**Hand-over after the visit: AC servo motor, 200 W, without brake**

The customer makes drive components on its own lines and sells motors with matching amplifiers to machine builders. It needs an AC servo motor with absolute encoder to turn ball screws and belts directly. The axes are level, so no brake is wanted. Volume is 50,000 a year. It is a mid-priced product: cost counts, but not ahead of torque and life.

**Ratings:** 200 W at 3000 rpm, 0.64 Nm continuous, 1.9 Nm peak, short runs to 4500 rpm. Low-speed running must be smooth.

**Amplifier (exists):** 118 V at rated speed, up to 180 V for short runs; 1.5 A continuous, 4.2 A peak. Position goes out at 17 bits a turn over RS-485 at 2.5 Mbit/s, on 5 V. Whole turns must survive power loss on the cabinet's 3.6 V battery.

**Machine side (fixed):** 60 mm square flange, four M5 bolts on a 70 mm circle put in from the motor's side, pilot 50 h7 by 3 mm. Shaft 14 h6, reaching 30 mm from the mounting face, key 5 x 5 x 20 centred 17 mm out, M4 thread in its end.

**Loads:** 245 N across the shaft at mid-key, 98 N along it, for 20,000 h at 3000 rpm.

**Room:** 115 mm behind the mounting face, inside the flange's square. Both leads leave on one side, where hard parts may reach 50 mm from the axis. Mass up to 1.2 kg.

**Surroundings:** air to 40 °C, coolant mist; IP55 except at shaft passage and plugs. Housing below 90 °C at rated load, and earthed through the power lead. Leads stay still in use, are at least 250 mm long, and end in a four-way Mini-Fit Jr. and a nine-way Mate-N-Lok.

**Service:** depots must be able to change the encoder electronics without touching the winding.

The maker has foundry, forge, press shop, sheet metal, machining and grinding, plastics, rubber, powder metal, winding and electronics lines, with toolmakers and finishers nearby.

**Design reasoning**

## What the ratings ask of a 60 mm square

The shaft delivers 0.64 Nm × 314 rad/s = 201 W. A 30 mm core round a 29 mm rotor needs an air-gap shear of 0.64 Nm / (2 × 19.8 cm³) = 16 kPa, and three times that at peak. That is reasonable for strong magnets and a potted winding, so length is not the first worry. Heat is.

The flange bolts go in from behind. The body's corners must therefore stay clear of four M5 heads along its whole length, which leaves room for a round core of about 53 mm.

## Stations along the shaft

Measured rearward from the mounting face: front bearing at -0.5 to 10.5, core at 18.5 to 48.5, connection board at 53.2, rear bearing at 63.5 to 69.5, code disc at 72.9, encoder board at 76.5, cover to 99.5. The encoder is last, so it comes off without touching the winding.

| Choice | Taken | Alternative | Why it loses |
|---|---|---|---|
| Winding | 12 tooth coils, 8 poles; ends 4.7 mm high | Distributed coils, ends about 12 mm high | Adds 14.6 mm: 116 mm, over the 115 allowed |
| Housing | Extruded frame between two cast brackets | One die-cast pot | 1° of draft over 51 mm puts 0.9 mm a side into the bore, to be cut out again |
| Encoder | Reflective optical disc | Disc lit from behind | The lamp would have to sit in the 0.9 mm between disc and bearing boss |
| Located bearing | Front | Rear | Thrust would pass through frame and tie screws to reach the flange |

## Turns: between voltage and current

Each coil has 92 turns of 0.40 mm wire, with four coils in series a phase. Rated torque takes 1.2 A, so the back voltage is about 201 W / (√3 × 1.2 A) = 97 V. With 112 turns it would use up the 118 V alone. With 80 turns the 3.7 A peak would become 4.3 A, over the amplifier's limit.

The wire fills about 75% of the room beside a 1 mm lane for the winding needle. It must be laid in ordered layers.

## Getting the heat out

A phase has 368 turns of about 81 mm, or 5.8 ohm hot. Copper loss is 3 × 1.2² × 5.8 = 25 W. Iron adds an estimated 7 W, bearings and seals 4 W. Thin, varnished sheets matter because the field alternates at 200 Hz.

The aluminium frame is shrunk on with 0.09 mm of fit, and epoxy fills the slots and covers the coil ends. Warming by 80 K leaves 0.04 mm of the fit. At the slack end of the tolerances it can vanish; two tabs on the core, in channels of the frame, and the resin then hold the torque, about 34 N a tab at 1.9 Nm if both bear.

The earth wire ends in a brass pin driven into the bare frame itself, in a pocket beside one channel. In a tab of the core, it would leave the housing without earth wherever the core's fit vanishes. The pin has 0.06 mm of fit, of which 80 K takes only 1.5 mm × 4 × 10⁻⁶ × 80 = 0.0005 mm, since brass grows nearly as much as aluminium. Core, frame and brackets meet on bare metal; a core that lost touch would still lie shut inside earthed metal.

## A rotor that runs smoothly

Two identical sintered cores share one key. The second is turned over, which offsets its eight magnets by 7.5°. That is half the 15° cogging period of 12 teeth and 8 poles. At 4500 rpm a 2.2 g magnet pulls with about 6 N, against a bond of 127 mm² and a glass-fibre wrap. The air gap is 0.5 mm.

## Shaft and bearings

The bearing centres are 61.5 mm apart and the side load acts 22 mm ahead of the front one. The front bearing carries 245 × 83.5 / 61.5 = 333 N, the rear one 88 N. A 6202 in front, with 98 N of thrust and 23 N from the rear bearing's spring, sees an equivalent 420 N: (7600 / 420)³ million turns, or about 33,000 h. A 6900 behind sees about 98 N with the spring: (2700 / 98)³ million turns, or about 116,000 h.

Bending at the front bearing is 5.4 Nm, or 16 MPa in 15 mm. The circlip groove sees 14 MPa before its notch effect, roughly threefold: 42 MPa, against some 400 MPa that the tempered steel bears in reversed bending. The rotor bends by less than 0.003 mm.

Circlips and shoulders hold the front bearing both ways. The rear one floats against a 23 N wave washer, since the aluminium frame grows about 0.04 mm more than the steel shaft over 60 K.

## Reading 17 bits behind a warm bracket

The disc runs 1.6 mm from a chip that reads at 1.1 to 2.1 mm. Thrust moves the rotor by an estimated 0.2 mm; frame and shaft add 0.05 mm each and warming 0.04 mm, which makes 0.34 of the 0.5 mm allowed. The other pieces' tolerances are still to be summed. The disc has 0.05 mm of room a side on its hub. It is centred to 0.003 mm on the running shaft and then bonded. A ring magnet serves the turn counter; its sensors, the controller and the RS-485 driver are not drawn. A detector rated for 125 °C suits a bracket at about 80 °C.

## Mist, screws and leads

A gasket squeezed from 1.5 to 1.15 mm seals the cover and closes round its screws. The cover can shift by about 0.15 mm on them, so its lip stands 0.3 mm inside the flange's square; a flush lip would stick out. The gasket's edge stands 0.8 mm inside. Up to 2.0 mm of its width lies under the cover's rim, and the squeeze pushes 2.0 × 0.35 / 1.15 / 2 = 0.3 mm of rubber out on each side, about 0.5 mm at mid-height; its play adds 0.2 mm. Rubber pieces seal both leads, and sealant fills the chamfers at the frame's ends. The four power wires rise side by side behind the connection board; the encoder cable has a clamp on the cover.

## Pieces at 50,000 a year

| Pieces | Material | Process and what it asks |
|---|---|---|
| Front and rear brackets | Aluminium A380 | Die cast with draft; spigots and bearing seats turned |
| Frame | Aluminium 6063-T6 | Extruded with eight open screw channels, sawn, bored; earth pocket milled and its pin hole drilled; painted with ends, bores and pocket masked |
| 60 laminations | Electrical steel M400-50A | Stamped from varnished strip |
| 2 insulators | PBT-GF30 V0 | Moulded, gated on a flat of the rim |
| Shaft | 42CrMo4 | Turned from tempered bar, seats ground |
| 2 rotor cores | Sintered steel | Pressed, bore ground |
| Code hub | Aluminium 6061-T6 | Bore and disc seat turned in one chucking |
| Encoder frame | PBT-GF30 | Moulded |
| Cover, cable clamp, power outlet | PBT-GF30 V0 | Moulded; slides for cover and outlet |
| Gasket, cable bush, wire seal | NBR | Compression moulded |
| Connection and encoder boards | FR4 | Etched |
| 4 labels | PET | Die cut |

Bought: bearings, circlips, wave washer, keys, dowels, NdFeB magnets and their wrap, turn magnet, code disc, detector, slot liners, wire, earth lug, resin, screws and connectors.

## Assembly and service

1. Stack, line and wind the core; solder the connection board.
2. Shrink the frame on at 170 °C, drive the earth pin into it, lead the wires out, pot.
3. Fit front bearing and rotor into the front bracket. Guide the stator over, holding the rotor on a centre.
4. Fit rear bearing and bracket; drive four M3 x 60 tie screws from the front.
5. Fit hub, disc, encoder frame and board. Store the zero electrically.
6. Plug in the lead, using its 85 mm of loose wire, and close the cover.

A depot removes the cover and two screws to change the board, then stores the zero again. A new disc needs centring under a microscope.

## Check against the brief

| Target | Verdict |
|---|---|
| 0.64 Nm, 200 W, within 1.5 A | To be tested; 1.2 A estimated |
| 1.9 Nm within 4.2 A | To be tested; 3.7 A estimated |
| 4500 rpm | To be tested; about 145 V of back voltage against 180 V |
| Smooth running | To be tested |
| 17 bits, RS-485, turns kept on battery | To be tested once turn sensors, controller and driver are drawn; 0.003 mm off centre at the 12 mm track is about 5 counts, so resolution is not accuracy |
| Flange, pilot, shaft, key | Met: 60 mm square, 70 mm circle, pilot 50 h7 x 3, shaft 14 h6 x 30, key 5 x 5 x 20 at 17 mm, M4 end thread; M5 heads clear the body by 1.1 mm at the neck behind the flange |
| 245 N and 98 N for 20,000 h | Met on fatigue, 33,000 h; grease life at about 80 °C to be worked out and tested |
| 115 mm long | Met, 101.4 mm over the cover screws' heads |
| Inside the flange's square | Met by the cover; of the 30 mm from the axis, its lip takes 29.7 mm, or 29.85 mm with its play. Not shown for the squeezed gasket: about 29.9 mm, to which its moulding tolerance must be added |
| 50 mm at the outlets | Met, 41 mm |
| 1.2 kg | Met, about 1.0 kg |
| IP55 | To be tested; beside the cover's two lands the gasket is only 0.8 mm wide |
| Housing below 90 °C | To be tested; about 80 °C estimated. At 90 °C in 40 °C air the surface sheds only about 0.025 m² × 12 W/m²K × 50 K = 15 W of the 36 W; the machine must draw off the rest, so the buyer must be asked for its mounting plate |
| Earthed housing | To be tested hot; the earth pin sits in the frame itself and keeps its 0.06 mm of fit, even where the core has lost its own |
| Leads of 250 mm, plugs | Met, about 280 mm |
| Encoder electronics changed alone | Met for the board as drawn: cover, one plug and two screws; the winding stays behind the rear bracket |
| Mid-priced | Not costed; parts, tools and labour must be summed before release |

Weak spots still open: bearing and spigot play lets the air gap range over an estimated 0.4 to 0.6 mm; its share of the cogging must be worked out. The wire runs at 9.5 A/mm², which relies on sound potting; its temperature in a core without fit must be worked out against class F, 155 °C.

design.py (build123d, millimetres) builds the pieces and their assembly, and ends with product, the parts list, where each made piece names the folder of its shop programs. Its other words: bodies: what moves as one, the first standing still; joins: how the copies of a body hold; joints: a tree, each at 0 in the pose drawn; cables: drawn only; order: each copy with the way it comes from, and how far; show: about six seconds of the product at work; stands: false if it is held, hung or bolted down; mounted: what a wall, door or bench holds; in_place: wound, tied or threaded where it sits; carries: the load of its use; yearly: how many are made in a year; spec: the ratings, loads, sizes and flows of such a product; drives: what moves each axis; tools: tool points with their payload; tolerances: datums, sizes and fits that matter, by piece. Part 1 of 2:

FILE: design.py
"""AC servo motor of the 60 mm frame: 200 W, 118 V, 3000 rpm, with absolute encoder.

Pieces are drawn on the motor's axes: z along the shaft toward the rear, y up. A size that ends in _at is a
station, measured rearward from the mounting face.
"""
import functools
import math

from build123d import *


# Mounting face: the usual 60 mm servo flange, 70 bolt circle for M5, pilot 50 h7
flange_w, flange_t, flange_corner = 60, 7, 3
pilot_d, pilot_h = 50, 3
bolt_circle, bolt_hole_d, bolt_chamfer = 70, 5.8, 0.5
axis_height = flange_w / 2
lead_in = 0.4
draft = 1

# Outline of frame, rear bracket and cover: a square whose corners are relieved for the flange bolts
body_half, top_half, side_half = 29.5, 18.5, 16
knee, knee_r, body_corner = (19.5, 20), 4, 1
neck_h, neck_blend, frame_end_at, band_t, body_length = 1.5, 0.4, 59.5, 5, 99.5
frame_at = flange_t + neck_h
frame_length = frame_end_at - frame_at
band_end_at = frame_end_at + band_t
seam_at, seam_w, seam_depth = 17, 0.4, 0.25

# Frame bores, spigots, tie screws and dowels
front_bore_d, stator_d, spigot_h, spigot_wall = 52, 53, 2.5, 2
spigot_fit, spigot_band = 0.01, [-0.008, 0.011]  # k6 in H7: the core spreads the frame's ends, and the spigots then slide in with 0 to 0.07 of play
tie_x, tie_y, tie_length, tie_seat_at, tie_head_hole_d = 14.6, 25.3, 60, 4.2, 6
m3_clear, m25_clear, m2_clear = 3.4, 2.9, 2.4
dowel_xy, dowel_d, dowel_length, dowel_depth, dowel_fit, dowel_slip_d = (-9, -27.2), 2, 6, 3.5, 0.01, 2.1

# Sealed bearings, 2RS and C3 (bore, outside, width): journals k5, seats H7; the front one locates the rotor, the rear one floats
front_bearing, rear_bearing = (15, 35, 11), (10, 22, 6)
front_bearing_at, rear_bearing_at, bearing_float, journal_fit, rear_seat_play = -0.5, 63.5, 0.5, 0.004, 0.01
wave_gap, wave_t, wave_w, waves, wave_press = 1, 0.25, 1.9, 3, 0.1
front_bearing_end_at, rear_bearing_end_at = front_bearing_at + front_bearing[2], rear_bearing_at + rear_bearing[2]
front_mouth_d, front_boss_d, front_boss_end_at, front_web_at = 27, 40.6, 13.3, 2
bore_ring_d, bore_ring_t, shaft_ring_d, shaft_ring_t, ring_play = 37, 1.5, 14.3, 1, 0.1  # DIN 472 35 and DIN 471 15

# The rear bracket's web carries the bearing boss and parts the stator from the encoder; its rim locates the gasket
rear_web_d, rear_web_t, rear_hollow_d, rear_hollow_corner = 51, 3.5, 49.2, 1.5
rear_boss_d, rear_hole_d, rear_lip_t = 30, 18, 1.5
earth_notch_w, earth_notch_depth = 8, 2  # in the spigot, for the bend of the earth wire
rear_web_at = rear_bearing_at - bearing_float
rear_web_end_at = rear_web_at + rear_web_t
rear_lip_at = rear_bearing_end_at + wave_gap
rear_boss_end_at = rear_lip_at + rear_lip_t

# Stator: 12 teeth, each with a coil that the needle lays in ordered layers;
# hot, 1.2 A gives 0.64 Nm at the shaft on 118 V at 3000 rpm, and 3.7 A gives 1.9 Nm
teeth, tooth_w, stator_bore_d, stator_turn = 12, 4, 30, 7.5
slot_start, slot_end, slot_mouth, tip_t = 16.2, 23.6, 2, 0.6
stack_at, lamination_t, laminations = 18.5, 0.5, 60
stack_length = laminations * lamination_t
stack_end_at = stack_at + stack_length
shrink_fit, tab_w, tab_r = 0.09, 3.2, 29.3  # the frame goes on at 170 C; 80 K of warming in service leaves 0.04 of the fit
rim_band = [-0.02, 0.06]  # of the laminations: the fit carries heat to the frame
earth_r, earth_turn, earth_pin_d, earth_pin_fit, earth_pin_length, lug_barrel_d, lug_barrel_length = 28, 9, 1.5, 0.06, 8, 2.6, 4  # in the frame, beside a channel: the housing's earth must not hang on the core's fit
coil_turns, coil_wire_d = 92, 0.4
liner_t, needle_lane, coil_tail_r, coil_tail_angle = 0.18, 1, 22.3, 7.5
insulator_d, insulator_t, insulator_h, post_t, post_w = 51.4, 1, 4.7, 1.1, 6
gate_flat_r = insulator_d / 2 - 0.6  # the gate lies on a flat of the rim, so that its vestige clears the frame's bore
peg_r, peg_d, peg_h, peg_hole_d, pegs = 24.6, 1.4, 1.5, 1.5, 3
ring_board_d, ring_board_bore, ring_board_t, ring_board_at = 52.4, 33, 1, stack_end_at + insulator_h
coil_hole_d, phase_hole_d, phase_pad_r = 0.7, 1.2, 20
potting_at, potting_end_at, potting_bore_d, potting_clear = 12, 56.7, 30.4, 0.3
tooth_angles = [stator_turn + k * 360 / teeth for k in range(teeth)]
phase_angles = {"U": 120, "V": 90, "W": 60}

# Rotor: two rows of 8 loaf magnets between ribs; the second core is turned over on the key, which skews the rows against cogging
poles, skew, core_flat_r, core_rib_r, core_bore_d = 8, 7.5, 11.5, 12.8, 16
magnet_w, magnet_t, magnet_edge, magnet_play, wrap_t = 8.5, 2.8, 1.5, 0.1, 0.2
core_length = stack_length / 2

# Shaft: 14 h6 with DIN 6885 A key and M4 end hole
shaft_d, shaft_out = 14, 30
key_w, key_length, key_depth, key_at, key_fit = 5, 20, 3, -17, 0.02  # keyways P9
small_key_w, small_key_depth, small_keyway_depth, small_key_play, core_key_length = 3, 1.8, 1.4, 0.02, 20
collar_d, neck_d, stub_d, stub_play = 19, 12, 6, 0.02
press_fit = 0.01  # the cores, on a ground seat: under 90 MPa round their bores; the key carries the torque
front_journal_band, core_seat_band, rear_journal_band = [-0.003, 0.005], [-0.003, 0.005], [-0.003, 0.003]  # k5, m5 and k5, about the drawn sizes
station_band = 0.05  # on the frame's length and the shaft's rear faces, which set the encoder's gaps and the wave washer's force
stub_at, shaft_end_at = 70, 73.7
end_thread, stub_thread = (4, 10), (2.5, 7.5)

# Reflective optical encoder, on a turned pilot of the rear bracket's bearing boss
encoder_wall, encoder_h, encoder_play, encoder_web_t, encoder_peg_x = 1.5, 10, 0.1, 2, 16.8
encoder_screw_x, encoder_boss_d, encoder_screw_length = 21, 5.4, 14
board_at, board_d, board_t, board_half, board_hole_d = rear_web_end_at + encoder_h, 47.5, 1, 18.5, 7
detector_w, detector_h, read_gap = 4, 1, 1.6  # the chip reads at 1.1 to 2.1, so the gap needs no shim
code_disc_d, code_disc_t, turn_magnet_d, turn_magnet_t, track_r = 28, 1, 15, 0.5, 12  # the thin magnet clears the turn sensors when thrust pushes the rotor back
code_disc_at = board_at - detector_h - read_gap - code_disc_t
code_hub_at, code_hub_d, code_hub_h, code_flange_d, hub_screw_length = 70.3, 10, 4.9, 16, 8
centring_room = 0.1  # in the disc's bore: it is shifted by this until its track runs true within 0.003, and then bonded
socket_size, socket_y, socket_pitch, socket_ways, socket_plug_out = (10.5, 4.2, 3.4), -12, 1.25, 7, 1.6  # Molex PicoBlade

# Rear cover; its z runs from the mouth
gasket_t, gasket_gap, gasket_inset = 1.5, 1.15, 0.3  # squeezed, its edge bulges by about 0.5 and must stay inside the flange's square
cover_at = band_end_at + gasket_gap
cover_length = body_length - cover_at
cover_wall, cover_inset, cover_taper, cover_edge_r = 2, 0.1, 0.45, 0.6
lip_out, lip_h = 0.2, 1.5  # 0.3 inside the flange's square, for the cover's play on its screws
panel_half, wing_root, wing_tip, wing_step, ledge_depth = 20.3, 11.3, 8, 0.4, 1.8
cover_screw_x, cover_screw_y, cover_screw_length = 25.5, 13.5, 40  # through the rear bracket; their tips end in channels of the frame
tube_d, tube_bore_d, tube_taper = 5.8, 3.9, 0.6  # their feet press on the gasket all round the screws
land_t, land_length, gasket_play = 0.8, 19, 0.2  # two lands reach the bracket and limit the gasket's squeeze
washer_d, washer_t, lock_washer_d, lock_washer_t = 7, 0.5, 6, 0.8
ledge_at = body_length - ledge_depth
land_x = body_half - cover_inset - cover_wall

# Encoder outlet and its clamp
cable_d, cable_at, block_at, block_w, block_top = 7, 91, 83, 24, 36
notch_w, notch_floor, notch_wall, clamp_end_at, clamp_play = 24.6, 24.5, 1.8, 99, 0.3
clamp_screw_x, clamp_screw_y, clamp_screw_length, clamp_head_hole_d, clamp_head_depth = 7, 31.5, 12, 5, 2
clamp_rim, clamp_panel_depth = 1, 0.3
bush_d, bush_foot_d, bush_squeeze, pilot_hole_d, pilot_hole_depth = 9, 8, 0.2, 1.8, 6.8
bush_foot = notch_floor - notch_wall

# Power outlet; its z runs up from the frame, and its rear is -y
outlet_at, outlet_size, outlet_foot, outlet_rim = 53.5, (21, 10, 11.5), (19, 9.2, 2.5), 0.6
outlet_mouth, outlet_recess_pitch, outlet_window, outlet_slit = (8, 5.6), 6, (2.4, 1.6, 9.7), (3.4, 1, 7)
outlet_screw_x, outlet_screw_length, outlet_seat = 7.2, 10, 6.5
outlet_head_hole_d, outlet_land = 4.4, 0.5  # counterbore DIN 974-1 for M2, at the seat; the top keeps this land round its mouth
window, window_r, seal_size, seal_squeeze, seal_neck_h = (9, 6.4), 1.5, (10.4, 7.6, 6), 0.9, 3.1
wire_grip, seal_waist = 0.2, 0.8  # the seal's slot is this much smaller than each wire, and this wide between two
wire_d, signal_wire_d, sleeve_d, bundle_r = 1.9, 0.7, 6.5, 1.8
wire_row_at = ring_board_at + ring_board_t + wire_d / 2  # the four wires rise side by side from the back of the connection board

# Blank foil labels: width, height
label_t, label_corner, rating_label, rating_label_at = 0.1, 1, (33, 24), 27
warning_label, approval_label, series_label = (20.5, 16.5), (38, 12.5), (15, 14)
warning_label_y, approval_label_y, series_label_y = 12.8, -3.8, -20.3

power_plug, power_pitch, power_plug_place = (9.6, 9.6, 10), 4.2, (-44, -80)  # Molex Mini-Fit Jr., 4 ways
signal_plug, signal_pitch, signal_plug_place = (18, 18, 24), 4.14, (-78, -76)  # Mini Universal Mate-N-Lok, 9 ways

UP = (Align.CENTER, Align.CENTER, Align.MIN)
DOWN = (Align.CENTER, Align.CENTER, Align.MAX)


def polar(r, angle):
    return r * math.cos(math.radians(angle)), r * math.sin(math.radians(angle))


def lean(depth, angle=draft):
    return depth * math.tan(math.radians(angle))


def four(x, y):
    return [(x, y), (-x, y), (-x, -y), (x, -y)]


tie_holes = four(tie_x, tie_y)
cover_holes = four(cover_screw_x, cover_screw_y)
encoder_holes = [(encoder_screw_x, 0), (-encoder_screw_x, 0)]
clamp_holes = [(clamp_screw_x, clamp_screw_y), (-clamp_screw_x, clamp_screw_y)]
outlet_holes = [(outlet_screw_x, 0), (-outlet_screw_x, 0)]
coil_holes = [polar(coil_tail_r, a + side * coil_tail_angle) for a in tooth_angles for side in (-1, 1)]
peg_holes = [polar(peg_r, stator_turn + k * 360 / pegs) for k in range(pegs)]
encoder_pegs = [(encoder_peg_x, 0), (-encoder_peg_x, 0)]
tab_angle = math.degrees(math.atan2(cover_screw_y, -cover_screw_x))  # the core's two tabs lie in channels of the frame
earth_angle = tab_angle + earth_turn
earth_xy = polar(earth_r, earth_angle)


# ---------------------------------------------------------------- sketches


def half_section(*corners):
    """An outline of (radius, z) corners, to be revolved about z; a third number rounds the corner."""
    with BuildSketch(Plane.XZ) as section:
        Polygon(*[c[:2] for c in corners], align=None)
        for r, z, radius in (c for c in corners if len(c) == 3):
            fillet(section.vertices().sort_by_distance((r, z, 0))[0], radius)
    return section.sketch


def body_outline(z=0, inset=0, corner=body_corner):
    quarter = [(body_half, side_half), knee, (top_half, body_half)]
    upper = quarter + [(-x, y) for x, y in reversed(quarter)]
    with BuildSketch(Plane.XY.offset(z)) as outline:
        Polygon(*upper, *[(-x, -y) for x, y in upper], align=None)
        if inset:
            offset(amount=-inset, kind=Kind.INTERSECTION)
        fillet(outline.vertices().sort_by_distance((0, 0, 0))[4:], corner)
        fillet(outline.vertices().sort_by_distance((0, 0, 0))[:4], knee_r + inset)
    return outline.sketch


def pad(width, length, corner, z=0, centre=(0, 0)):
    with BuildSketch(Plane.XY.offset(z)) as outline:
        with Locations(centre):
            RectangleRounded(width, length, corner)
    return outline.sketch


def frame_section(bore_d):
    """The extrusion: a bore with eight open channels for the screws."""
    with BuildSketch() as section:
        add(body_outline())
        Circle(bore_d / 2, mode=Mode.SUBTRACT)
        for x, y in tie_holes + cover_holes:
            SlotCenterPoint((0.8 * x, 0.8 * y), (x, y), m3_clear, mode=Mode.SUBTRACT)
    return section.sketch


def slot_side(x, clear):
    """How far from a tooth's middle a line lies that keeps clear of the slot's middle."""
    half = math.radians(180 / teeth)
    return x * math.tan(half) - clear / math.cos(half)


def lamination_outline():
    bore_r = stator_bore_d / 2
    tooth = [(slot_end + 1, tooth_w / 2), (slot_start, tooth_w / 2), *[(x, slot_side(x, slot_mouth / 2)) for x in (bore_r + tip_t, bore_r - tip_t)]]
    with BuildSketch() as outline:
        Circle((stator_d + shrink_fit) / 2)
        RectangleRounded(2 * tab_r, tab_w, 0.4, rotation=tab_angle)
        RegularPolygon(slot_end, teeth, major_radius=False, rotation=stator_turn + 180 / teeth, mode=Mode.SUBTRACT)
        with PolarLocations(0, teeth, stator_turn):
            Polygon(*tooth, *[(x, -y) for x, y in reversed(tooth)], align=None)
        Circle(bore_r, mode=Mode.SUBTRACT)
    return outline.sketch


def keyed_bore(d, stock=0):
    """A bore with its keyway on +y."""
    with BuildSketch() as bore:
        Circle(d / 2 - stock)
        Rectangle(small_key_w + small_key_play, d / 2 + small_keyway_depth, align=(Align.CENTER, Align.MIN))
    return bore.sketch


def core_outline():
    with BuildSketch() as outline:
        Circle(core_rib_r)
        with PolarLocations(core_flat_r, poles, skew / 2):
            Rectangle(magnet_t, magnet_w + magnet_play, align=(Align.MIN, Align.CENTER), mode=Mode.SUBTRACT)
    return outline.sketch


def cover_inset_at(z):
    return cover_inset + cover_taper * z / cover_length


def ledge_outline(z, grow=0):
    """The four corners of the rear face that are let down for the screws."""
    far = body_half + 3
    tip = wing_root + (wing_tip - wing_root) * (far - panel_half) / (body_half - panel_half)
    corner = [(panel_half - grow, wing_root - 0.6 * grow), (far, tip - grow), (far, far), (panel_half - grow, far)]
    with BuildSketch(Plane.XY.offset(z)) as outline:
        Polygon(*corner, align=None)
        mirror(about=Plane.YZ)
        mirror(about=Plane.XZ)
    return outline.sketch


# ---------------------------------------------------------------- housing


def front_hollow():
    """The cored ring between the bearing boss and the spigot."""
    inner, outer = front_boss_d / 2, front_bore_d / 2 - spigot_wall
    top = front_boss_end_at
    return [(inner, top), (inner + lean(top - front_web_at, 3), front_web_at, 0.8), (outer - lean(frame_at + spigot_h - front_web_at, 3.5), front_web_at, 0.8), (outer, frame_at + spigot_h)]


def make_front_bracket():
    spigot_r, spigot_end, seat_r = (front_bore_d + spigot_fit) / 2, frame_at + spigot_h, front_bearing[1] / 2
    groove_end = front_bearing_end_at + bore_ring_t + ring_play
    with BuildPart() as bracket:
        loft([pad(flange_w - 2 * lean(flange_t), flange_w - 2 * lean(flange_t), flange_corner), pad(flange_w, flange_w, flange_corner, flange_t)])
        loft([body_outline(flange_t, -neck_blend, body_corner + neck_blend), body_outline(frame_at)], ruled=True)
        Cylinder(pilot_d / 2, 2 * frame_at, mode=Mode.SUBTRACT)
        revolve(half_section(
            (front_mouth_d / 2, front_bearing_at), (front_mouth_d / 2, lead_in - pilot_h), (front_mouth_d / 2 + lead_in, -pilot_h),
            (pilot_d / 2 - lead_in, -pilot_h), (pilot_d / 2, lead_in - pilot_h), (pilot_d / 2, 0), (spigot_r, 0),
            (spigot_r, spigot_end - lead_in), (spigot_r - lead_in, spigot_end), *reversed(front_hollow()),
            (seat_r + lead_in, front_boss_end_at), (seat_r, front_boss_end_at - lead_in),
            (seat_r, groove_end), (bore_ring_d / 2, groove_end), (bore_ring_d / 2, front_bearing_end_at), (seat_r, front_bearing_end_at),
            (seat_r, front_bearing_at)), Axis.Z)
        with PolarLocations(bolt_circle / 2, 4, 45):
            Cylinder(bolt_hole_d / 2, flange_t, align=UP, mode=Mode.SUBTRACT)
            with Locations((0, 0, flange_t)):
                Cone(bolt_hole_d / 2, bolt_hole_d / 2 + bolt_chamfer, bolt_chamfer, align=DOWN, mode=Mode.SUBTRACT)
        with Locations(*tie_holes):
            Cylinder(m3_clear / 2, frame_at, align=UP, mode=Mode.SUBTRACT)
            Cylinder(tie_head_hole_d / 2, tie_seat_at, align=UP, mode=Mode.SUBTRACT)
        with Locations((*dowel_xy, frame_at)):
            Cylinder(dowel_d / 2, dowel_depth + 0.6, align=DOWN, mode=Mode.SUBTRACT)
    return bracket.part


def make_frame():
    front_r, rear_r, shoulder = front_bore_d / 2, stator_d / 2, stack_at - frame_at
    with BuildPart() as frame:
        extrude(frame_section(front_bore_d), frame_length)
        revolve(half_section((0, 0), (front_r + lead_in, 0), (front_r, lead_in), (front_r, shoulder), (rear_r, shoulder),
                             (rear_r, frame_length - lead_in), (rear_r + lead_in, frame_length), (0, frame_length)), Axis.Z, mode=Mode.SUBTRACT)
        with Locations((*dowel_xy, 0), (*dowel_xy, frame_length)):
            Cylinder(dowel_slip_d / 2, 2 * dowel_depth, mode=Mode.SUBTRACT)
        # Pocket of the earth lug, open to the bore, and the hole for its pin
        with BuildSketch(Plane.XY.offset(stack_end_at - frame_at)):
            SlotCenterPoint(polar(0.9 * earth_r, earth_angle), earth_xy, m3_clear)
        extrude(amount=frame_length, mode=Mode.SUBTRACT)
        with Locations((*earth_xy, stack_end_at - frame_at)):
            Cylinder(earth_pin_d / 2, earth_pin_length + 1, align=DOWN, mode=Mode.SUBTRACT)
        with BuildSketch(Plane.XY.offset(seam_at - frame_at)):
            Circle(flange_w)
            add(body_outline(0, seam_depth, body_corner - seam_depth), mode=Mode.SUBTRACT)
        extrude(amount=seam_w, mode=Mode.SUBTRACT)
        top = Plane((0, body_half, outlet_at - frame_at), (1, 0, 0), (0, 1, 0))
        with BuildSketch(top):
            RectangleRounded(*window, window_r)
            with Locations(*outlet_holes):
                Circle(2 / 2)  # M2
        extrude(amount=-body_half / 2, mode=Mode.SUBTRACT)
    return frame.part


def rear_hollow():
    """The cored room inside the spigot, from its mouth to the web."""
    mouth_r, floor = rear_hollow_d / 2, rear_web_at - frame_end_at
    return [(mouth_r, -spigot_h), (mouth_r - lean(floor + spigot_h, 4), floor, rear_hollow_corner)]


def rear_seat():
    """Corners of the bearing's seat, from its lead-in to the hole behind it."""
    seat_r, hole_r = (rear_bearing[1] + rear_seat_play) / 2, rear_hole_d / 2
    floor, lip, end = rear_web_at - frame_end_at, rear_lip_at - frame_end_at, rear_boss_end_at - frame_end_at
    return [(seat_r + lead_in, floor), (seat_r, floor + lead_in), (seat_r, lip), (hole_r, lip), (hole_r, end)]


def rear_outside():
    """Corners of the bracket's back, from the encoder's pilot down to the gasket's face."""
    boss_r, web_r, end, back = rear_boss_d / 2, rear_web_d / 2, rear_boss_end_at - frame_end_at, rear_web_end_at - frame_end_at
    return [(boss_r - lead_in, end), (boss_r, end - lead_in), (boss_r, back), (web_r - lead_in, back), (web_r, back - lead_in), (web_r, band_t)]


def earth_notch():
    """Its section across the spigot's wall, with draft and round corners."""
    foot, mouth = earth_notch_w / 2, earth_notch_w / 2 + lean(spigot_h, 10)
    floor = earth_notch_depth - spigot_h
    with BuildSketch(Plane.YZ.rotated((0, 0, earth_angle)).offset(rear_hollow_d / 2 - 1)) as notch:
        Polygon((foot, floor), (-foot, floor), (-mouth, floor - spigot_h), (mouth, floor - spigot_h), align=None)
        fillet(notch.vertices().group_by(Axis.Y)[-1], 0.8)
    return notch.sketch


def make_rear_bracket():
    spigot_r = (stator_d + spigot_fit) / 2
    with BuildPart() as bracket:
        loft([body_outline(), body_outline(band_t, lean(band_t))], ruled=True)
        Cylinder(pilot_d / 2, 2 * band_t, mode=Mode.SUBTRACT)
        revolve(half_section(*rear_hollow(), *rear_seat(), *rear_outside(), (spigot_r, band_t), (spigot_r, lead_in - spigot_h), (spigot_r - lead_in, -spigot_h)), Axis.Z)
        extrude(earth_notch(), 2 * spigot_wall, mode=Mode.SUBTRACT)
        with Locations(*tie_holes, *cover_holes):
            Cylinder(3 / 2, band_t, align=UP, mode=Mode.SUBTRACT)  # M3
        with Locations(*[(x, y, rear_web_at - frame_end_at) for x, y in encoder_holes]):
            Cylinder(2 / 2, rear_web_t, align=UP, mode=Mode.SUBTRACT)  # M2
        with Locations(dowel_xy):
            Cylinder(dowel_d / 2, band_t, align=UP, mode=Mode.SUBTRACT)
    return bracket.part


# ---------------------------------------------------------------- stator


def make_lamination():
    with BuildPart() as lamination:
        extrude(lamination_outline(), lamination_t)
    return lamination.part


@functools.cache
def make_insulator():
    """End cap of the core: a bar over each tooth, a post at its tip and a wall round the outside keep the turns in place."""
    rise = insulator_h - insulator_t
    with BuildPart() as insulator:
        with BuildSketch():
            Circle(insulator_d / 2)
            RegularPolygon(slot_end, teeth, major_radius=False, rotation=180 / teeth, mode=Mode.SUBTRACT)
        extrude(amount=insulator_t)
        with Locations((0, 0, insulator_t)):
            Cone(insulator_d / 2, insulator_d / 2 - lean(rise), rise, align=UP)
        for z, reach in ((insulator_t, slot_end), (insulator_h, slot_end + lean(rise))):
            with BuildSketch(Plane.XY.offset(z)):
                RegularPolygon(reach, teeth, major_radius=False, rotation=180 / teeth)
        loft(mode=Mode.SUBTRACT)
        split(bisect_by=Plane((0, -gate_flat_r, 0), z_dir=(0, 1, -lean(1))))
        with BuildSketch():
            with PolarLocations((slot_start + slot_end) / 2, teeth):
                Rectangle(slot_end - slot_start, tooth_w)
            with PolarLocations(slot_start - post_t / 2, teeth):
                Rectangle(post_t, post_w)
        extrude(amount=insulator_t)
        with BuildSketch(Plane.XY.offset(insulator_t)):
            with PolarLocations(slot_start - post_t / 2, teeth):
                Rectangle(post_t, post_w)
        extrude(amount=rise, taper=draft)
        with Locations((0, 0, insulator_h)), PolarLocations(peg_r, pegs):
            Cone(peg_d / 2, peg_d / 2 - lean(peg_h, 2), peg_h, align=UP)
    return insulator.part


@functools.cache
def make_slot_liner():
    """Lies between the tooth on the x axis and the next; its lips cover the backs of the tooth tips."""
    inner, tip_x, lip = slot_end - liner_t, stator_bore_d / 2 + tip_t, 1.25 * liner_t
    tip_y = slot_side(tip_x, slot_mouth / 2)
    with BuildPart() as liner:
        with BuildSketch():
            Polygon((slot_start, tooth_w / 2), (slot_end, tooth_w / 2), (slot_end, slot_side(slot_end, 0)), (inner, slot_side(inner, 0)),
                    (inner, tooth_w / 2 + liner_t), (slot_start, tooth_w / 2 + liner_t), align=None)
            mirror(about=Plane.XZ.rotated((0, 0, 180 / teeth)))
        extrude(amount=stack_length + 2 * insulator_t)
        with BuildSketch(Plane.XY.offset(insulator_t)):
            Polygon((slot_start, tooth_w / 2), (slot_start + lip, tooth_w / 2), (tip_x + lip, tip_y), (tip_x, tip_y), align=None)
            mirror(about=Plane.XZ.rotated((0, 0, 180 / teeth)))
        extrude(amount=stack_length)
    return liner.part


@functools.cache
def make_coil():
    """Wound round the tooth on the x axis; both ends rise to the connection board."""
    core_w, core_l = tooth_w + 2 * liner_t, stack_length + 2 * insulator_t
    with BuildPart() as coil:
        for x in (slot_start + liner_t, slot_end - liner_t):
            build = slot_side(x, needle_lane / 2) - core_w / 2
            with BuildSketch(Plane.YZ.offset(x)):
                RectangleRounded(core_w + 2 * build, core_l + 2 * build, build)
        loft()
        Box(stator_d, core_w, core_l, mode=Mode.SUBTRACT)
        with Locations(*[(*polar(coil_tail_r, side * coil_tail_angle), core_l / 2) for side in (-1, 1)]):
            Cylinder(coil_wire_d / 2, insulator_h - insulator_t + ring_board_t, align=UP)
    return coil.part


def make_connection_board():
    with BuildPart() as board:
        with BuildSketch():
            Circle(ring_board_d / 2)
            Circle(ring_board_bore / 2, mode=Mode.SUBTRACT)
            for places, d in ((coil_holes, coil_hole_d), (peg_holes, peg_hole_d), ([polar(phase_pad_r, a) for a in phase_angles.values()], phase_hole_d)):
                with Locations(*places):
                    Circle(d / 2, mode=Mode.SUBTRACT)
        extrude(amount=ring_board_t)
    return board.part


def make_earth_lug():
    """The earth wire is crimped in its barrel, and its knurled pin is driven into the bare frame."""
    with BuildPart() as lug:
        Cylinder(lug_barrel_d / 2, lug_barrel_length, align=UP)
        Cylinder((earth_pin_d + earth_pin_fit) / 2, earth_pin_length, align=DOWN)
        chamfer(lug.edges().sort_by(Axis.Z)[0], 0.3)
    return lug.part


def make_potting():
    """Resin, poured under vacuum: it fills the slots and covers coils, board and earth lug, so that no live part meets air; it anchors the four wires
    and leads the coils' heat to the frame. Rods in the mould keep the screws' channels open. Its z is the station."""
    bore_r, step_r, step_at = potting_bore_d / 2, front_boss_d / 2 + 2 * potting_clear, front_boss_end_at + potting_clear
    with BuildPart() as potting:
        revolve(half_section((bore_r, step_at), (step_r, step_at), (step_r, potting_at), (front_bore_d / 2, potting_at), (front_bore_d / 2, stack_at),
                             (stator_d / 2, stack_at), (stator_d / 2, potting_end_at), (bore_r, potting_end_at)), Axis.Z)
        with BuildSketch(Plane.XY.offset(stack_end_at)):
            SlotCenterPoint(polar(0.9 * earth_r, earth_angle), earth_xy, m3_clear)
        extrude(amount=potting_end_at - stack_end_at)
        with BuildSketch(Plane.XY.offset(stack_at)):
            add(lamination_outline())
        extrude(amount=stack_length, mode=Mode.SUBTRACT)
        for place in (Pos(0, 0, stack_at) * Rot(0, 0, stator_turn) * Rot(0, 180, 0), Pos(0, 0, stack_end_at) * Rot(0, 0, stator_turn)):
            with Locations(place):
                add(make_insulator(), mode=Mode.SUBTRACT)
        for z, piece in ((stack_at - insulator_t, make_slot_liner()), (stack_at + stack_length / 2, make_coil())):
            with Locations((0, 0, z)), PolarLocations(0, teeth, stator_turn):
                add(piece, mode=Mode.SUBTRACT)
        with Locations((0, 0, ring_board_at)):
            add(make_ring(ring_board_d, ring_board_bore, ring_board_t), mode=Mode.SUBTRACT)
        with Locations((*earth_xy, stack_end_at)):
            Cylinder(lug_barrel_d / 2, lug_barrel_length, align=UP, mode=Mode.SUBTRACT)
        with Locations((0, body_half - seal_neck_h, outlet_at)):
            Box(window[0], seal_neck_h, window[1], align=(Align.CENTER, Align.MIN, Align.CENTER), mode=Mode.SUBTRACT)
    return potting.part


# ---------------------------------------------------------------- rotor

shaft_steps = [  # diameter, the station at which it ends
    (shaft_d, -pilot_h), (front_bearing[0] + journal_fit, front_bearing_end_at), (collar_d, stack_at), (core_bore_d + press_fit, stack_end_at),
    (neck_d, rear_bearing_at), (rear_bearing[0] + journal_fit, stub_at), (stub_d - stub_play, shaft_end_at)]
keyways = [  # width, length, the station of the middle, the floor's distance from the axis
    (key_w, key_length, key_at, shaft_d / 2 - key_depth),
    (small_key_w, core_key_length, stack_at + core_length, core_bore_d / 2 - small_key_depth)]


def shaft_outline(steps=shaft_steps):
    """Corners from the output end to the stub; each seat has a lead-in on the side that its part comes from."""
    corners, start = [], -shaft_out
    for k, (d, end) in enumerate(steps):
        r, edge = d / 2, 0.15 if d == neck_d else 0.3
        corners += [(r - edge, start), (r, start + edge)] if k <= 2 else [(r, start)]
        corners += [(r, end - edge), (r - edge, end)] if k >= 2 else [(r, end)]
        start = end
    return corners


def make_shaft():
    with BuildPart() as shaft:
        revolve(half_section((0, -shaft_out), *shaft_outline(), (0, shaft_end_at)), Axis.Z)
        with BuildSketch(Plane.XY.offset(front_bearing_at)):
            Circle(collar_d / 2)
            Circle(shaft_ring_d / 2, mode=Mode.SUBTRACT)
        extrude(amount=-shaft_ring_t - ring_play, mode=Mode.SUBTRACT)
        for width, length, station, floor in keyways:
            with BuildSketch(Plane((0, floor, station), (0, 0, 1), (0, 1, 0))):
                SlotOverall(length, width - key_fit)
            extrude(amount=width, mode=Mode.SUBTRACT)
        for (d, depth), pitch, end, way in ((end_thread, 0.7, -shaft_out, 1), (stub_thread, 0.45, shaft_end_at, -1)):
            revolve(half_section((0, end), (d / 2 + 0.3, end), (d / 2, end + way * 0.5), (d / 2, end + way * depth), ((d - pitch) / 2, end + way * depth),
                                 ((d - pitch) / 2, end + way * (depth + 2)), (0, end + way * (depth + 2 + 0.3 * (d - pitch)))), Axis.Z, mode=Mode.SUBTRACT)
    return shaft.part


def bore_lead_ins(d, length):
    """The bore's section with a chamfer at each end."""
    return half_section((0, 0), (d / 2 + lead_in, 0), (d / 2, lead_in), (d / 2, length - lead_in), (d / 2 + lead_in, length), (0, length))


def make_rotor_core():
    with BuildPart() as core:
        extrude(core_outline(), core_length)
        extrude(keyed_bore(core_bore_d), core_length, mode=Mode.SUBTRACT)
        revolve(bore_lead_ins(core_bore_d, core_length), Axis.Z, mode=Mode.SUBTRACT)
    return core.part


def make_magnet():
    with BuildPart() as magnet:
        with BuildSketch():
            with BuildLine():
                Polyline((magnet_edge, magnet_w / 2), (0, magnet_w / 2), (0, -magnet_w / 2), (magnet_edge, -magnet_w / 2))
                ThreePointArc((magnet_edge, -magnet_w / 2), (magnet_t, 0), (magnet_edge, magnet_w / 2))
            make_face()
        extrude(amount=core_length, dir=(0, 0, 1))
    return magnet.part


def make_ring(outside, bore, height):
    with BuildPart() as ring:
        Cylinder(outside / 2, height, align=UP)
        Cylinder(bore / 2, height, align=UP, mode=Mode.SUBTRACT)
    return ring.part


def make_magnet_wrap():
    return make_ring(2 * (core_flat_r + magnet_t + wrap_t), 2 * (core_flat_r + magnet_t), stack_length)


def make_inner_ring(bore, outside, width):
    return make_ring(bore + 0.32 * (outside - bore), bore, width)


def make_outer_ring(bore, outside, width):
    """With its two seals."""
    land, recess = 0.16 * (outside - bore), 0.3
    lip, shoulder = bore / 2 + land + 0.05, outside / 2 - land
    with BuildPart() as ring:
        revolve(half_section((outside / 2, 0), (outside / 2, width), (shoulder, width), (shoulder, width - recess), (lip, width - recess),
                             (lip, recess), (shoulder, recess), (shoulder, 0)), Axis.Z)
    return ring.part


def make_circlip(groove_d, width, thickness, lug, hole_d):
    """A positive width lies outside the groove's diameter (on a shaft), a negative one inside it (in a bore); the lugs stand as far from the groove as lug."""
    middle, ear_r = (groove_d + width) / 2, lug / 2 - 0.1
    ear_middle = groove_d / 2 + math.copysign(lug - ear_r, width)
    with BuildPart() as clip:
        with BuildSketch():
            Circle(middle + abs(width) / 2)
            Circle(middle - abs(width) / 2, mode=Mode.SUBTRACT)
            with Locations(*[polar(ear_middle, 90 + side * 22) for side in (-1, 1)]):
                Circle(ear_r)
                Circle(hole_d / 2, mode=Mode.SUBTRACT)
            Polygon((0, 0), polar(groove_d, 75), polar(groove_d, 105), align=None, mode=Mode.SUBTRACT)
        extrude(amount=thickness)
    return clip.part


def make_wave_washer():
    """Its crests press on the rear bearing's outer ring and on the rear bracket's lip."""
    outer, swing = rear_bearing[1] / 2 - 0.2, (wave_gap - wave_t) / 2 + wave_press
    with BuildPart() as washer:
        for half in (0, 180):
            for angle in range(half, half + 181, 15):
                with BuildSketch(Plane.XZ.rotated((0, 0, angle))):
                    with Locations((outer - wave_w / 2, wave_gap / 2 + swing * math.cos(math.radians(waves * angle)))):
                        Rectangle(wave_w, wave_t)
            loft()
    return washer.part


def make_key(width, length):
    with BuildPart() as key:
        with BuildSketch():
            SlotOverall(length, width)
        extrude(amount=width)
    return key.part


# ---------------------------------------------------------------- encoder


def make_encoder_frame():
    """A ring that fits the bracket's pilot and lifts off past the disc; two pegs locate the board, which it holds clear of the warm metal."""
    inner, slope = (rear_boss_d + encoder_play) / 2, lean(encoder_h, 0.6)
    outer = inner + encoder_wall
    with BuildPart() as frame:
        revolve(half_section((inner, lead_in), (inner + lead_in, 0), (outer + slope, 0), (outer, encoder_h), (inner + slope, encoder_h)), Axis.Z)
        for side in (-1, 1):
            extrude(pad(encoder_screw_x - inner - 2.4, encoder_web_t, 0.2, 0, (side * ((encoder_screw_x + inner) / 2 - 0.6), 0)), encoder_h, taper=0.6)
        with Locations(*encoder_holes):
            Cone(encoder_boss_d / 2, encoder_boss_d / 2 - slope, encoder_h, align=UP)
            Cone(m2_clear / 2 - slope, m2_clear / 2, encoder_h, align=UP, mode=Mode.SUBTRACT)
        with Locations(*[(x, y, encoder_h) for x, y in encoder_pegs]):
            Cone(peg_d / 2, peg_d / 2 - lean(peg_h, 2), peg_h, align=UP)
    return frame.part


def make_code_hub():
    """Its end screw clamps it at any angle: the encoder's zero is stored in the controller."""
    r, seat, floor, edge = code_hub_d / 2, code_disc_at - code_hub_at, shaft_end_at - code_hub_at, 0.3
    with BuildPart() as hub:
        revolve(half_section((stub_d / 2 + edge, 0), (code_flange_d / 2, 0), (code_flange_d / 2, seat), (r, seat), (r, code_hub_h - edge), (r - edge, code_hub_h),
                             (m25_clear / 2, code_hub_h), (m25_clear / 2, floor), (stub_d / 2, floor), (stub_d / 2, edge)), Axis.Z)
    return hub.part


def make_block(width, length, height):
    with BuildPart() as block:
        Box(width, length, height, align=UP)
    return block.part


def make_encoder_board():
    with BuildPart() as board:
        with BuildSketch():
            Circle(board_d / 2)
            Rectangle(2 * board_d, 2 * board_half, mode=Mode.INTERSECT)
            for places, d in (([(0, 0)], board_hole_d), (encoder_holes, m2_clear), (encoder_pegs, peg_hole_d)):
                with Locations(*places):
                    Circle(d / 2, mode=Mode.SUBTRACT)
        extrude(amount=board_t)
    return board.part


def make_board_socket():
    width, depth, height = socket_size
    with BuildPart() as socket:
        Box(width, depth, height, align=UP)
        with Locations((0, 1, 0.5)):
            Box(width - 1.4, depth, height - 1, align=UP, mode=Mode.SUBTRACT)
    return socket.part


def make_board_plug():
    width, depth, height = socket_size
    with BuildPart() as plug:
        with Locations((0, 1 - depth / 2, 0.5)):
            Box(width - 1.4, depth - 1 + socket_plug_out, height - 1, align=(Align.CENTER, Align.MIN, Align.MIN))
        with Locations((0, depth / 2, 0.5)):
            Box(width, socket_plug_out, height - 0.5, align=(Align.CENTER, Align.MIN, Align.MIN))
    return plug.part


# ---------------------------------------------------------------- cover and outlets


def notch_block(front, grow=0):
    """The notch in the cover's top rear edge that takes the clamp, from its front wall rearward."""
    depth, height = cover_length + 1 - front, 20
    with BuildPart() as notch:
        loft([pad(notch_w + 2 * out, height + 2 * out, 0.5 + grow, z, (0, notch_floor + height / 2)) for z, out in ((front, grow), (front + depth, grow + lean(depth)))], ruled=True)
    return notch.part


@functools.cache
def cover_room():
    """All that is hollow in the cover."""
    ceiling, split = cover_length - cover_wall, cable_at - cover_at
    with BuildPart() as room:
        loft([body_outline(z, cover_inset_at(z) + cover_wall, 0.8) for z in (-1, ceiling)], ruled=True)
        extrude(ledge_outline(ceiling - ledge_depth, cover_wall - 0.5), ledge_depth, dir=(0, 0, 1), mode=Mode.SUBTRACT)
        add(notch_block(split - notch_wall, notch_wall), mode=Mode.SUBTRACT)
        with Locations(Plane((0, notch_floor - notch_wall + 0.4, split), (1, 0, 0), (0, 1, 0))):
            Cylinder(bush_d / 2 + notch_wall, block_top - notch_floor, align=UP, mode=Mode.SUBTRACT)
    return room.part


def cable_bore():
    """Seat of the bush: half round in the block, then a shoulder, and whole in the notch's floor, where the bush seals."""
    foot, top, slope = bush_foot - 1, block_top + 1, lean((block_top - notch_floor) / 2, 0.6)
    with BuildPart() as bore:
        with Locations(Plane((0, foot, cable_at - cover_at), (1, 0, 0), (0, 1, 0))):
            Cone(bush_foot_d / 2 - lean(notch_floor - foot), bush_foot_d / 2, notch_floor - foot, align=UP)
            with Locations((0, 0, notch_floor - foot)):
                Cone(bush_d / 2 - slope, bush_d / 2 + lean(top - notch_floor, 0.6) - slope, top - notch_floor, align=UP)
    return bore.part


@functools.cache
def make_cover():
    split, ledge, block_front = cable_at - cover_at, cover_length - ledge_depth, block_at - cover_at
    block_foot = body_half - cover_wall / 2 - cover_taper
    with BuildPart() as cover:
        loft([body_outline(z, cover_inset_at(z)) for z in (0, cover_length)], ruled=True)
        fillet(cover.faces().sort_by(Axis.Z)[-1].edges(), cover_edge_r)
        loft([body_outline(0, -lip_out, body_corner + lip_out), body_outline(lip_h, lean(lip_h, 4) - lip_out, body_corner + lip_out)], ruled=True)
        # Rear face: a tall panel, two lower wings, four screw ledges
        extrude(ledge_outline(ledge), ledge_depth, dir=(0, 0, 1), mode=Mode.SUBTRACT)
        with Locations(*[(side * (panel_half + body_half / 2), 0, cover_length - wing_step) for side in (-1, 1)]):
            Box(body_half, flange_w, wing_step, align=UP, mode=Mode.SUBTRACT)
        # Fixed half of the cable clamp
        for y, side, front in ((block_foot, lean(block_top - block_foot), lean(block_top - block_foot, 5)), (block_top, 0, 0)):
            with BuildSketch(Plane((0, y, block_front - front), (1, 0, 0), (0, 1, 0))):
                RectangleRounded(block_w + 2 * side, split - block_front + 2, 1, align=(Align.CENTER, Align.MAX))
        loft()
        fillet(cover.faces().sort_by(Axis.Y)[-1].edges(), cover_edge_r)
        add(notch_block(split), mode=Mode.SUBTRACT)
        add(cover_room(), mode=Mode.SUBTRACT)
        add(cable_bore(), mode=Mode.SUBTRACT)
        with Locations(*cover_holes):
            Cone(tube_d / 2, (tube_d + tube_taper) / 2, ledge - 1, align=UP)
            Cone(tube_bore_d / 2, (tube_bore_d - tube_taper) / 2, ledge, align=UP, mode=Mode.SUBTRACT)
        with PolarLocations(land_x + land_t / 2, 2):
            Box(land_t, land_length, gasket_gap, align=DOWN)
        with Locations(*[(x, y, split) for x, y in clamp_holes]):
            Cone(pilot_hole_d / 2 - lean(pilot_hole_depth, 0.5), pilot_hole_d / 2, pilot_hole_depth, align=DOWN, mode=Mode.SUBTRACT)
        for side in (-1, 1):
            extrude(pad(1.4, 5, 0.5, split, (side * (block_w / 2 - 2), clamp_screw_y)), -5.5, taper=0.6, mode=Mode.SUBTRACT)  # cored
    return cover.part


def make_gasket():
    """It closes round each screw, so that what water runs down a screw's tube stays there."""
    with BuildPart() as gasket:
        with BuildSketch():
            add(body_outline(0, gasket_inset, body_corner - gasket_inset))
            Circle(rear_web_d / 2 + gasket_play, mode=Mode.SUBTRACT)
            RectangleRounded(2 * (land_x + land_t + gasket_play), land_length + 2 * gasket_play, gasket_play, mode=Mode.SUBTRACT)
            with Locations(*cover_holes):
                Circle(m3_clear / 2, mode=Mode.SUBTRACT)
        extrude(amount=gasket_t)
    return gasket.part


def make_cable_clamp():
    """Its z runs rearward from the split, its y from the motor's axis."""
    depth, foot = clamp_end_at - cable_at, notch_floor + clamp_play
    with BuildPart() as clamp:
        extrude(pad(block_w, block_top - foot, 0.8, 0, (0, (block_top + foot) / 2)), depth, taper=draft)
        fillet(clamp.faces().sort_by(Axis.Z)[-1].edges(), 0.5)
        extrude(pad(block_w - 2 * clamp_rim, block_top - foot - 2 * clamp_rim, 0.4, depth, (0, (block_top + foot) / 2)), -clamp_panel_depth, mode=Mode.SUBTRACT)
        with Locations(Plane((0, 0, 0), (1, 0, 0), (0, 1, 0))):
            Cylinder(bush_d / 2, 2 * block_top, align=UP, mode=Mode.SUBTRACT)
        with Locations(*clamp_holes):
            Cone(m2_clear / 2 + lean(depth, 0.6), m2_clear / 2, depth, align=UP, mode=Mode.SUBTRACT)
        with Locations(*[(x, y, depth) for x, y in clamp_holes]):
            Cylinder(clamp_head_hole_d / 2, clamp_head_depth, align=DOWN, mode=Mode.SUBTRACT)
        for side in (-1, 1):
            extrude(pad(4.4, 2.4, 0.6, 0, (side * (clamp_screw_x + 1.2), foot + 2.7)), depth - 2, taper=draft, mode=Mode.SUBTRACT)  # cored
    return clamp.part


def make_cable_bush():
    r, foot_r, bore_r, height = bush_d / 2 + bush_squeeze, bush_foot_d / 2 + bush_squeeze, cable_d / 2, block_top - bush_foot
    with BuildPart() as bush:
        revolve(half_section((bore_r, 0), (foot_r, 0), (foot_r, notch_wall), (r, notch_wall), (r, height), (bore_r, height)), Axis.Z)
    return bush.part


def make_power_outlet():
    (width, length, height), (foot_w, foot_l, foot_h) = outlet_size, outlet_foot
    pocket_h, head_mouth_r = seal_size[2] - seal_squeeze, outlet_head_hole_d / 2 + lean(height - outlet_seat, 0.6)
    with BuildPart() as outlet:
        extrude(pad(foot_w, foot_l, 0.8), foot_h)
        extrude(pad(width, length, 1, foot_h), height - foot_h - outlet_rim, taper=draft)
        extrude(pad(2 * (outlet_screw_x + head_mouth_r + outlet_land), length - 1.4, 0.8, height - outlet_rim), outlet_rim)
        extrude(pad(seal_size[0], seal_size[1], window_r), pocket_h, taper=0.6, mode=Mode.SUBTRACT)
        extrude(pad(*outlet_mouth, window_r, height), pocket_h - height, taper=0.6, mode=Mode.SUBTRACT)
        with Locations(*outlet_holes):
            Cone(m2_clear / 2 - lean(outlet_seat, 0.6), m2_clear / 2, outlet_seat, align=UP, mode=Mode.SUBTRACT)
        with Locations(*[(x, y, outlet_seat) for x, y in outlet_holes]):
            Cone(outlet_head_hole_d / 2, head_mouth_r, height - outlet_seat, align=UP, mode=Mode.SUBTRACT)
        with BuildSketch(Plane.XZ.offset(length / 2)):
            for w, h, z in (outlet_window, outlet_slit):
                with Locations((0, z)), GridLocations(outlet_recess_pitch, 0, 3, 1):
                    RectangleRounded(w, h, 0.3)
        extrude(amount=-0.9, mode=Mode.SUBTRACT)
    return outlet.part


wire_angles = {"earth": 180, "U": 90, "V": 270, "W": 0}  # round the sleeve's middle
wire_row = {name: (k - (len(wire_angles) - 1) / 2) * wire_d for k, name in enumerate(wire_angles)}  # x in the outlet


def make_wire_seal():
    """A gland: the outlet squeezes it round the wires; its neck lines the window of the frame and closes it while the stator is potted."""
    with BuildPart() as seal:
        extrude(pad(seal_size[0] - 0.2, seal_size[1] - 0.2, window_r), seal_size[2])
        extrude(pad(window[0] - 0.1, window[1] - 0.1, window_r), -seal_neck_h)
        with BuildSketch(Plane.XY.offset(-seal_neck_h)):
            with Locations((0, outlet_at - wire_row_at)):
                Rectangle(2 * max(wire_row.values()), seal_waist)
                with Locations(*[(x, 0) for x in wire_row.values()]):
                    Circle((wire_d - wire_grip) / 2)
        extrude(amount=seal_neck_h + seal_size[2], mode=Mode.SUBTRACT)
    return seal.part


def make_label(size):
    with BuildPart() as label:
        extrude(pad(*size, label_corner), label_t)
    return label.part


def make_rating_label():
    return make_label(rating_label)


def make_warning_label():
    return make_label(warning_label)


def make_approval_label():
    return make_label(approval_label)


def make_series_label():
    return make_label(series_label)


# ---------------------------------------------------------------- bought parts


def make_socket_screw(d, length):
    head_d = {2: 3.8, 2.5: 4.5, 3: 5.5}[d]
    with BuildPart() as screw:
        Cylinder(head_d / 2, d, align=UP)
        Cylinder(d / 2, length, align=DOWN)
        with BuildSketch(Plane.XY.offset(d)):
            RegularPolygon(0.4 * d, 6, major_radius=False)
        extrude(amount=-0.55 * d, mode=Mode.SUBTRACT)
    return screw.part


def make_pan_screw(d, length):
    head_d, head_h = {2: (4, 1.6), 2.2: (4.2, 1.8), 3: (5.6, 2.4)}[d]
    with BuildPart() as screw:
        Cylinder(head_d / 2, head_h, align=UP)
        fillet(screw.edges().sort_by(Axis.Z)[-1], 0.55 * head_h)
        Cylinder(d / 2, length, align=DOWN)
        with BuildSketch(Plane.XY.offset(head_h)):
            Rectangle(d, d / 4)
            Rectangle(d / 4, d)
        extrude(amount=-0.55 * head_h, mode=Mode.SUBTRACT)
    return screw.part

def make_cover_screw():
    """Pan head with a split lock washer and a plain washer that are captive."""
    with BuildPart() as screw:
        with Locations((0, 0, washer_t)):
            Cylinder(lock_washer_d / 2, lock_washer_t, align=UP)
            with Locations((lock_washer_d / 2, 0)):
                Box(lock_washer_d / 2 - 0.4, 0.5, lock_washer_t, align=UP, mode=Mode.SUBTRACT)
        with Locations((0, 0, washer_t + lock_washer_t)):
            add(make_pan_screw(3, cover_screw_length))
        Cylinder(washer_d / 2, washer_t, align=UP)
    return screw.part


def make_dowel():
    with BuildPart() as dowel:
        Cylinder((dowel_d + dowel_fit) / 2, dowel_length, align=UP)  # m6
        chamfer(dowel.edges().filter_by(GeomType.CIRCLE), 0.2)
    return dowel.part


def make_power_plug():
    """Wires enter at z = 0; the latch is on +y."""
    width, height, length = power_plug
    with BuildPart() as plug:
        Box(width, height, length, align=UP)
        with Locations((0, 0, length)), GridLocations(power_pitch, power_pitch, 2, 2):
            Box(3.6, 3.6, 9.6, align=UP)
            Box(2, 2, 9.6, align=UP, mode=Mode.SUBTRACT)
        with Locations((0, height / 2, 0.7 * length)):
            Box(3.4, 2.4, 2, align=(Align.CENTER, Align.MIN, Align.MIN))
        with Locations((0, height / 2 + 2.4, 2)):
            Box(3.4, 1.2, 15, align=(Align.CENTER, Align.MIN, Align.MIN))
    return plug.part


def make_signal_plug():
    """With its cable clamp; the cable enters at z = 0, and the latch is on +y."""
    width, height, length = signal_plug
    with BuildPart() as plug:
        Cylinder(cable_d / 2 + 2, 6, align=UP)
        loft([pad(12, 12, 3, 6), pad(width, height, 2, 12)])
        extrude(pad(width, height, 2, 12), length - 12)
        extrude(pad(14, 14, 1, length), 10)
        with Locations((0, 0, length + 10)), GridLocations(signal_pitch, signal_pitch, 3, 3):
            Box(3.4, 3.4, 8, align=UP)
            Cylinder(1, 8, align=UP, mode=Mode.SUBTRACT)
        with Locations((0, 7, length + 2)):
            Box(4, 2, 13, align=(Align.CENTER, Align.MIN, Align.MIN))
    return plug.part


# ---------------------------------------------------------------- assembly

MOTOR = Location((0, 0, axis_height), (90, 0, 0))
FORWARD, UPRIGHT, ALONG_FLOOR, ASLANT = Rot(0, 180, 0), Rot(-90, 0, 0), Rot(0, -90, 0), Rot(0, -135, 0)


def at(station, x=0, y=0, turn=0):
    return MOTOR * Location((x, y, station), (0, 0, turn))


def spot(x, y, station):
    return [x, -station, y + axis_height]


magnet_places = [(station, side * skew / 2 + k * 360 / poles) for station, side in ((stack_at, 1), (stack_at + core_length, -1)) for k in range(poles)]
power_plug_y, signal_plug_y = power_plug[1] / 2 - axis_height, signal_plug[1] / 2 - axis_height

if __name__ == "__main__":
    lamination, insulator, liner, coil, core, magnet = make_lamination(), make_insulator(), make_slot_liner(), make_coil(), make_rotor_core(), make_magnet()
    dowel, tie_screw, outlet_screw = make_dowel(), make_socket_screw(3, tie_length), make_socket_screw(2, outlet_screw_length)
    cover_screw, clamp_screw, encoder_screw = make_cover_screw(), make_pan_screw(2.2, clamp_screw_length), make_pan_screw(2, encoder_screw_length)
    key, core_key = (at(station, 0, floor) * UPRIGHT * Rot(0, 0, 90) * make_key(width, length) for width, length, station, floor in keyways)
    assembly = Compound(children=[
        at(0) * make_front_bracket(),  # Front bracket-1
        at(frame_at) * make_frame(),  # Frame-1
        at(frame_end_at) * make_rear_bracket(),  # Rear bracket-1
        *[at(tie_seat_at, x, y) * FORWARD * tie_screw for x, y in tie_holes],  # Tie screw
        *[at(station - dowel_length / 2, *dowel_xy) * dowel for station in (frame_at, frame_end_at)],  # Dowel
        *[at(stack_at + k * lamination_t) * lamination for k in range(laminations)],  # Lamination
        at(stack_at, turn=stator_turn) * FORWARD * insulator,  # Insulator-1
        at(stack_end_at, turn=stator_turn) * insulator,  # Insulator-2
        *[at(stack_at - insulator_t, turn=a) * liner for a in tooth_angles],  # Slot liner
        *[at(stack_at + stack_length / 2, turn=a) * coil for a in tooth_angles],  # Stator coil
        at(ring_board_at) * make_connection_board(),  # Connection board-1
        at(stack_end_at, *earth_xy) * make_earth_lug(),  # Earth lug-1
        at(0) * make_potting(),  # Potting-1
        at(0) * make_shaft(),  # Shaft-1
        key,  # Key-1
        core_key,  # Core key-1
        at(stack_at) * core,  # Rotor core-1
        at(stack_end_at) * FORWARD * core,  # Rotor core-2
        *[at(station, turn=turn) * Pos(core_flat_r, 0, 0) * magnet for station, turn in magnet_places],  # Rotor magnet
        at(stack_at) * make_magnet_wrap(),  # Magnet wrap-1
        at(front_bearing_at) * make_inner_ring(*front_bearing),  # Front bearing inner ring-1
        at(front_bearing_at) * make_outer_ring(*front_bearing),  # Front bearing outer ring-1
        at(rear_bearing_at) * make_inner_ring(*rear_bearing),  # Rear bearing inner ring-1
        at(rear_bearing_at) * make_outer_ring(*rear_bearing),  # Rear bearing outer ring-1
        at(front_bearing_at - shaft_ring_t) * make_circlip(shaft_ring_d, 2.2, shaft_ring_t, 3.6, 1.7),  # Shaft circlip-1
        at(front_bearing_end_at) * make_circlip(bore_ring_d, -3.4, bore_ring_t, 5.4, 2.5),  # Bore circlip-1
        at(rear_bearing_end_at) * make_wave_washer(),  # Wave washer-1
        at(rear_web_end_at) * make_encoder_frame(),  # Encoder frame-1
        at(code_hub_at) * make_code_hub(),  # Code hub-1
        at(code_disc_at) * make_ring(code_disc_d, code_hub_d + centring_room, code_disc_t),  # Code disc-1
        at(code_disc_at + code_disc_t) * make_ring(turn_magnet_d, code_hub_d + centring_room, turn_magnet_t),  # Turn magnet-1
        at(code_hub_at + code_hub_h) * make_socket_screw(2.5, hub_screw_length),  # Hub screw-1
        at(board_at) * make_encoder_board(),  # Encoder board-1
        at(board_at - detector_h, 0, track_r) * make_block(detector_w, detector_w, detector_h),  # Detector-1
        at(board_at + board_t, 0, socket_y, 180) * make_board_socket(),  # Board socket-1
        at(board_at + board_t, 0, socket_y, 180) * make_board_plug(),  # Board plug-1
        *[at(board_at + board_t, x, y) * encoder_screw for x, y in encoder_holes],  # Encoder screw
        at(band_end_at) * make_gasket(),  # Gasket-1
        at(cover_at) * make_cover(),  # Cover-1
        *[at(ledge_at, x, y) * cover_screw for x, y in cover_holes],  # Cover screw
        at(cable_at, 0, bush_foot) * UPRIGHT * make_cable_bush(),  # Cable bush-1
        at(cable_at) * make_cable_clamp(),  # Cable clamp-1
        *[at(clamp_end_at - clamp_head_depth, x, y) * clamp_screw for x, y in clamp_holes],  # Clamp screw
        at(outlet_at, 0, body_half) * UPRIGHT * make_wire_seal(),  # Wire seal-1
        at(outlet_at, 0, body_half) * UPRIGHT * make_power_outlet(),  # Power outlet-1
        *[at(outlet_at, x, body_half + outlet_seat) * UPRIGHT * outlet_screw for x, _ in outlet_holes],  # Outlet screw
        at(rating_label_at, body_half, 0) * Rot(0, 90, 0) * make_rating_label(),  # Rating label-1
        at(body_length, 0, warning_label_y) * make_warning_label(),  # Warning label-1
        at(body_length, 0, approval_label_y) * make_approval_label(),  # Approval label-1
        at(body_length, 0, series_label_y) * make_series_label(),  # Series label-1
        at(power_plug_place[1], power_plug_place[0], power_plug_y) * ALONG_FLOOR * make_power_plug(),  # Power plug-1
        at(signal_plug_place[1], signal_plug_place[0], signal_plug_y) * ASLANT * make_signal_plug(),  # Encoder plug-1
    ])


# ---------------------------------------------------------------- leads


def lead(d, finish, points):
    """A cable through (x, y, station) points. A point may bring its direction; the others follow their neighbours."""
    places = [Vector(spot(*p[:3])) for p in points]
    through = []
    for k, (p, place) in enumerate(zip(points, places)):
        if len(p) > 3:
            way = Vector(p[3][0], -p[3][2], p[3][1])
        else:
            way = sum(((b - a).normalized() for a, b in zip(places[max(k - 1, 0):k + 1], places[max(k - 1, 0) + 1:k + 2])), Vector())
        through.append(["stator", [round(v, 2) for v in place], [round(v, 3) for v in way.normalized()]])
    return {"d": d, "finish": finish, "through": through}


RISING, OUTWARD = (0, 1, 0), (-1, 0, 0)
sleeve_path = [(0, 51, 44), (3, 57, 28), (8, 65, 4), (17, 72, -24), (26, 73, -51), (35, 63, -74), (36, 40, -87), (22, 14, -89), (-4, -15, -84)]
sleeve_end = (power_plug_place[0] + 16, power_plug_y + 0.5, power_plug_place[1])
encoder_path = [(0, 43.5, 87), (1, 48, 76), (5, 48, 58), (15, 44, 28), (25, 37, 0), (32, 23, -23), (30, 7, -39), (13, -11, -46), (-12, -23, -50), (-42, -25, -54), (-65, -22, -64)]


def in_sleeve(x, y):
    """A wire's way through the sleeve, beside the other three."""
    path = [Vector(p) for p in (*sleeve_path, sleeve_end)]
    across, points = Vector(1, 0, 0), []
    for k, p in enumerate(path):
        way = (path[min(k + 1, len(path) - 1)] - path[max(k - 1, 0)]).normalized()
        across = (across - way * across.dot(way)).normalized()
        points.append(tuple(p + across * x + way.cross(across) * y))
    return points


def power_wire(name, finish, start):
    """From its terminal up through seal and outlet, along the sleeve, to its contact in the plug."""
    along, up = polar(power_pitch / math.sqrt(2), wire_angles[name] - 45)
    rise = [(wire_row[name], y, wire_row_at, RISING) for y in (stator_d / 2, body_half + seal_size[2] + 2)]
    contact = (power_plug_place[0], power_plug_y + up, power_plug_place[1] + along, OUTWARD)
    return lead(wire_d, finish, [*start, *rise, *in_sleeve(*polar(bundle_r, wire_angles[name])), contact])


def phase_start(name):
    x, y = polar(phase_pad_r, phase_angles[name])
    return [(x, y, wire_row_at, (-x, 4, 0))]


def round_axis(*steps):
    return [(*polar(r, angle), station) for r, angle, station in steps]


def signal_wire(k, colour):
    """From the board's plug half round the room behind the encoder to the jacket: 85 of slack, so that the plug is pushed in with the cover held off."""
    x, mouth, top, station = k * socket_pitch, socket_y - socket_size[1] / 2 - socket_plug_out, board_at + board_t + socket_size[2] / 2, cable_at - 2.5 + k * signal_wire_d
    loop = round_axis(*[(r, angle, station) for r, angle in ((23.5, -62), (24.3, -40), (24.5, -20), (24.5, 0), (24.3, 20), (22.5, 45), (19.5, 68))])
    return lead(signal_wire_d, f"{colour} plastic", [(x, mouth, top, (0, -1, 0)), (x + 2, -board_half - 3, (top + station) / 2), *loop, (0, bush_foot, cable_at + k * signal_wire_d, RISING)])
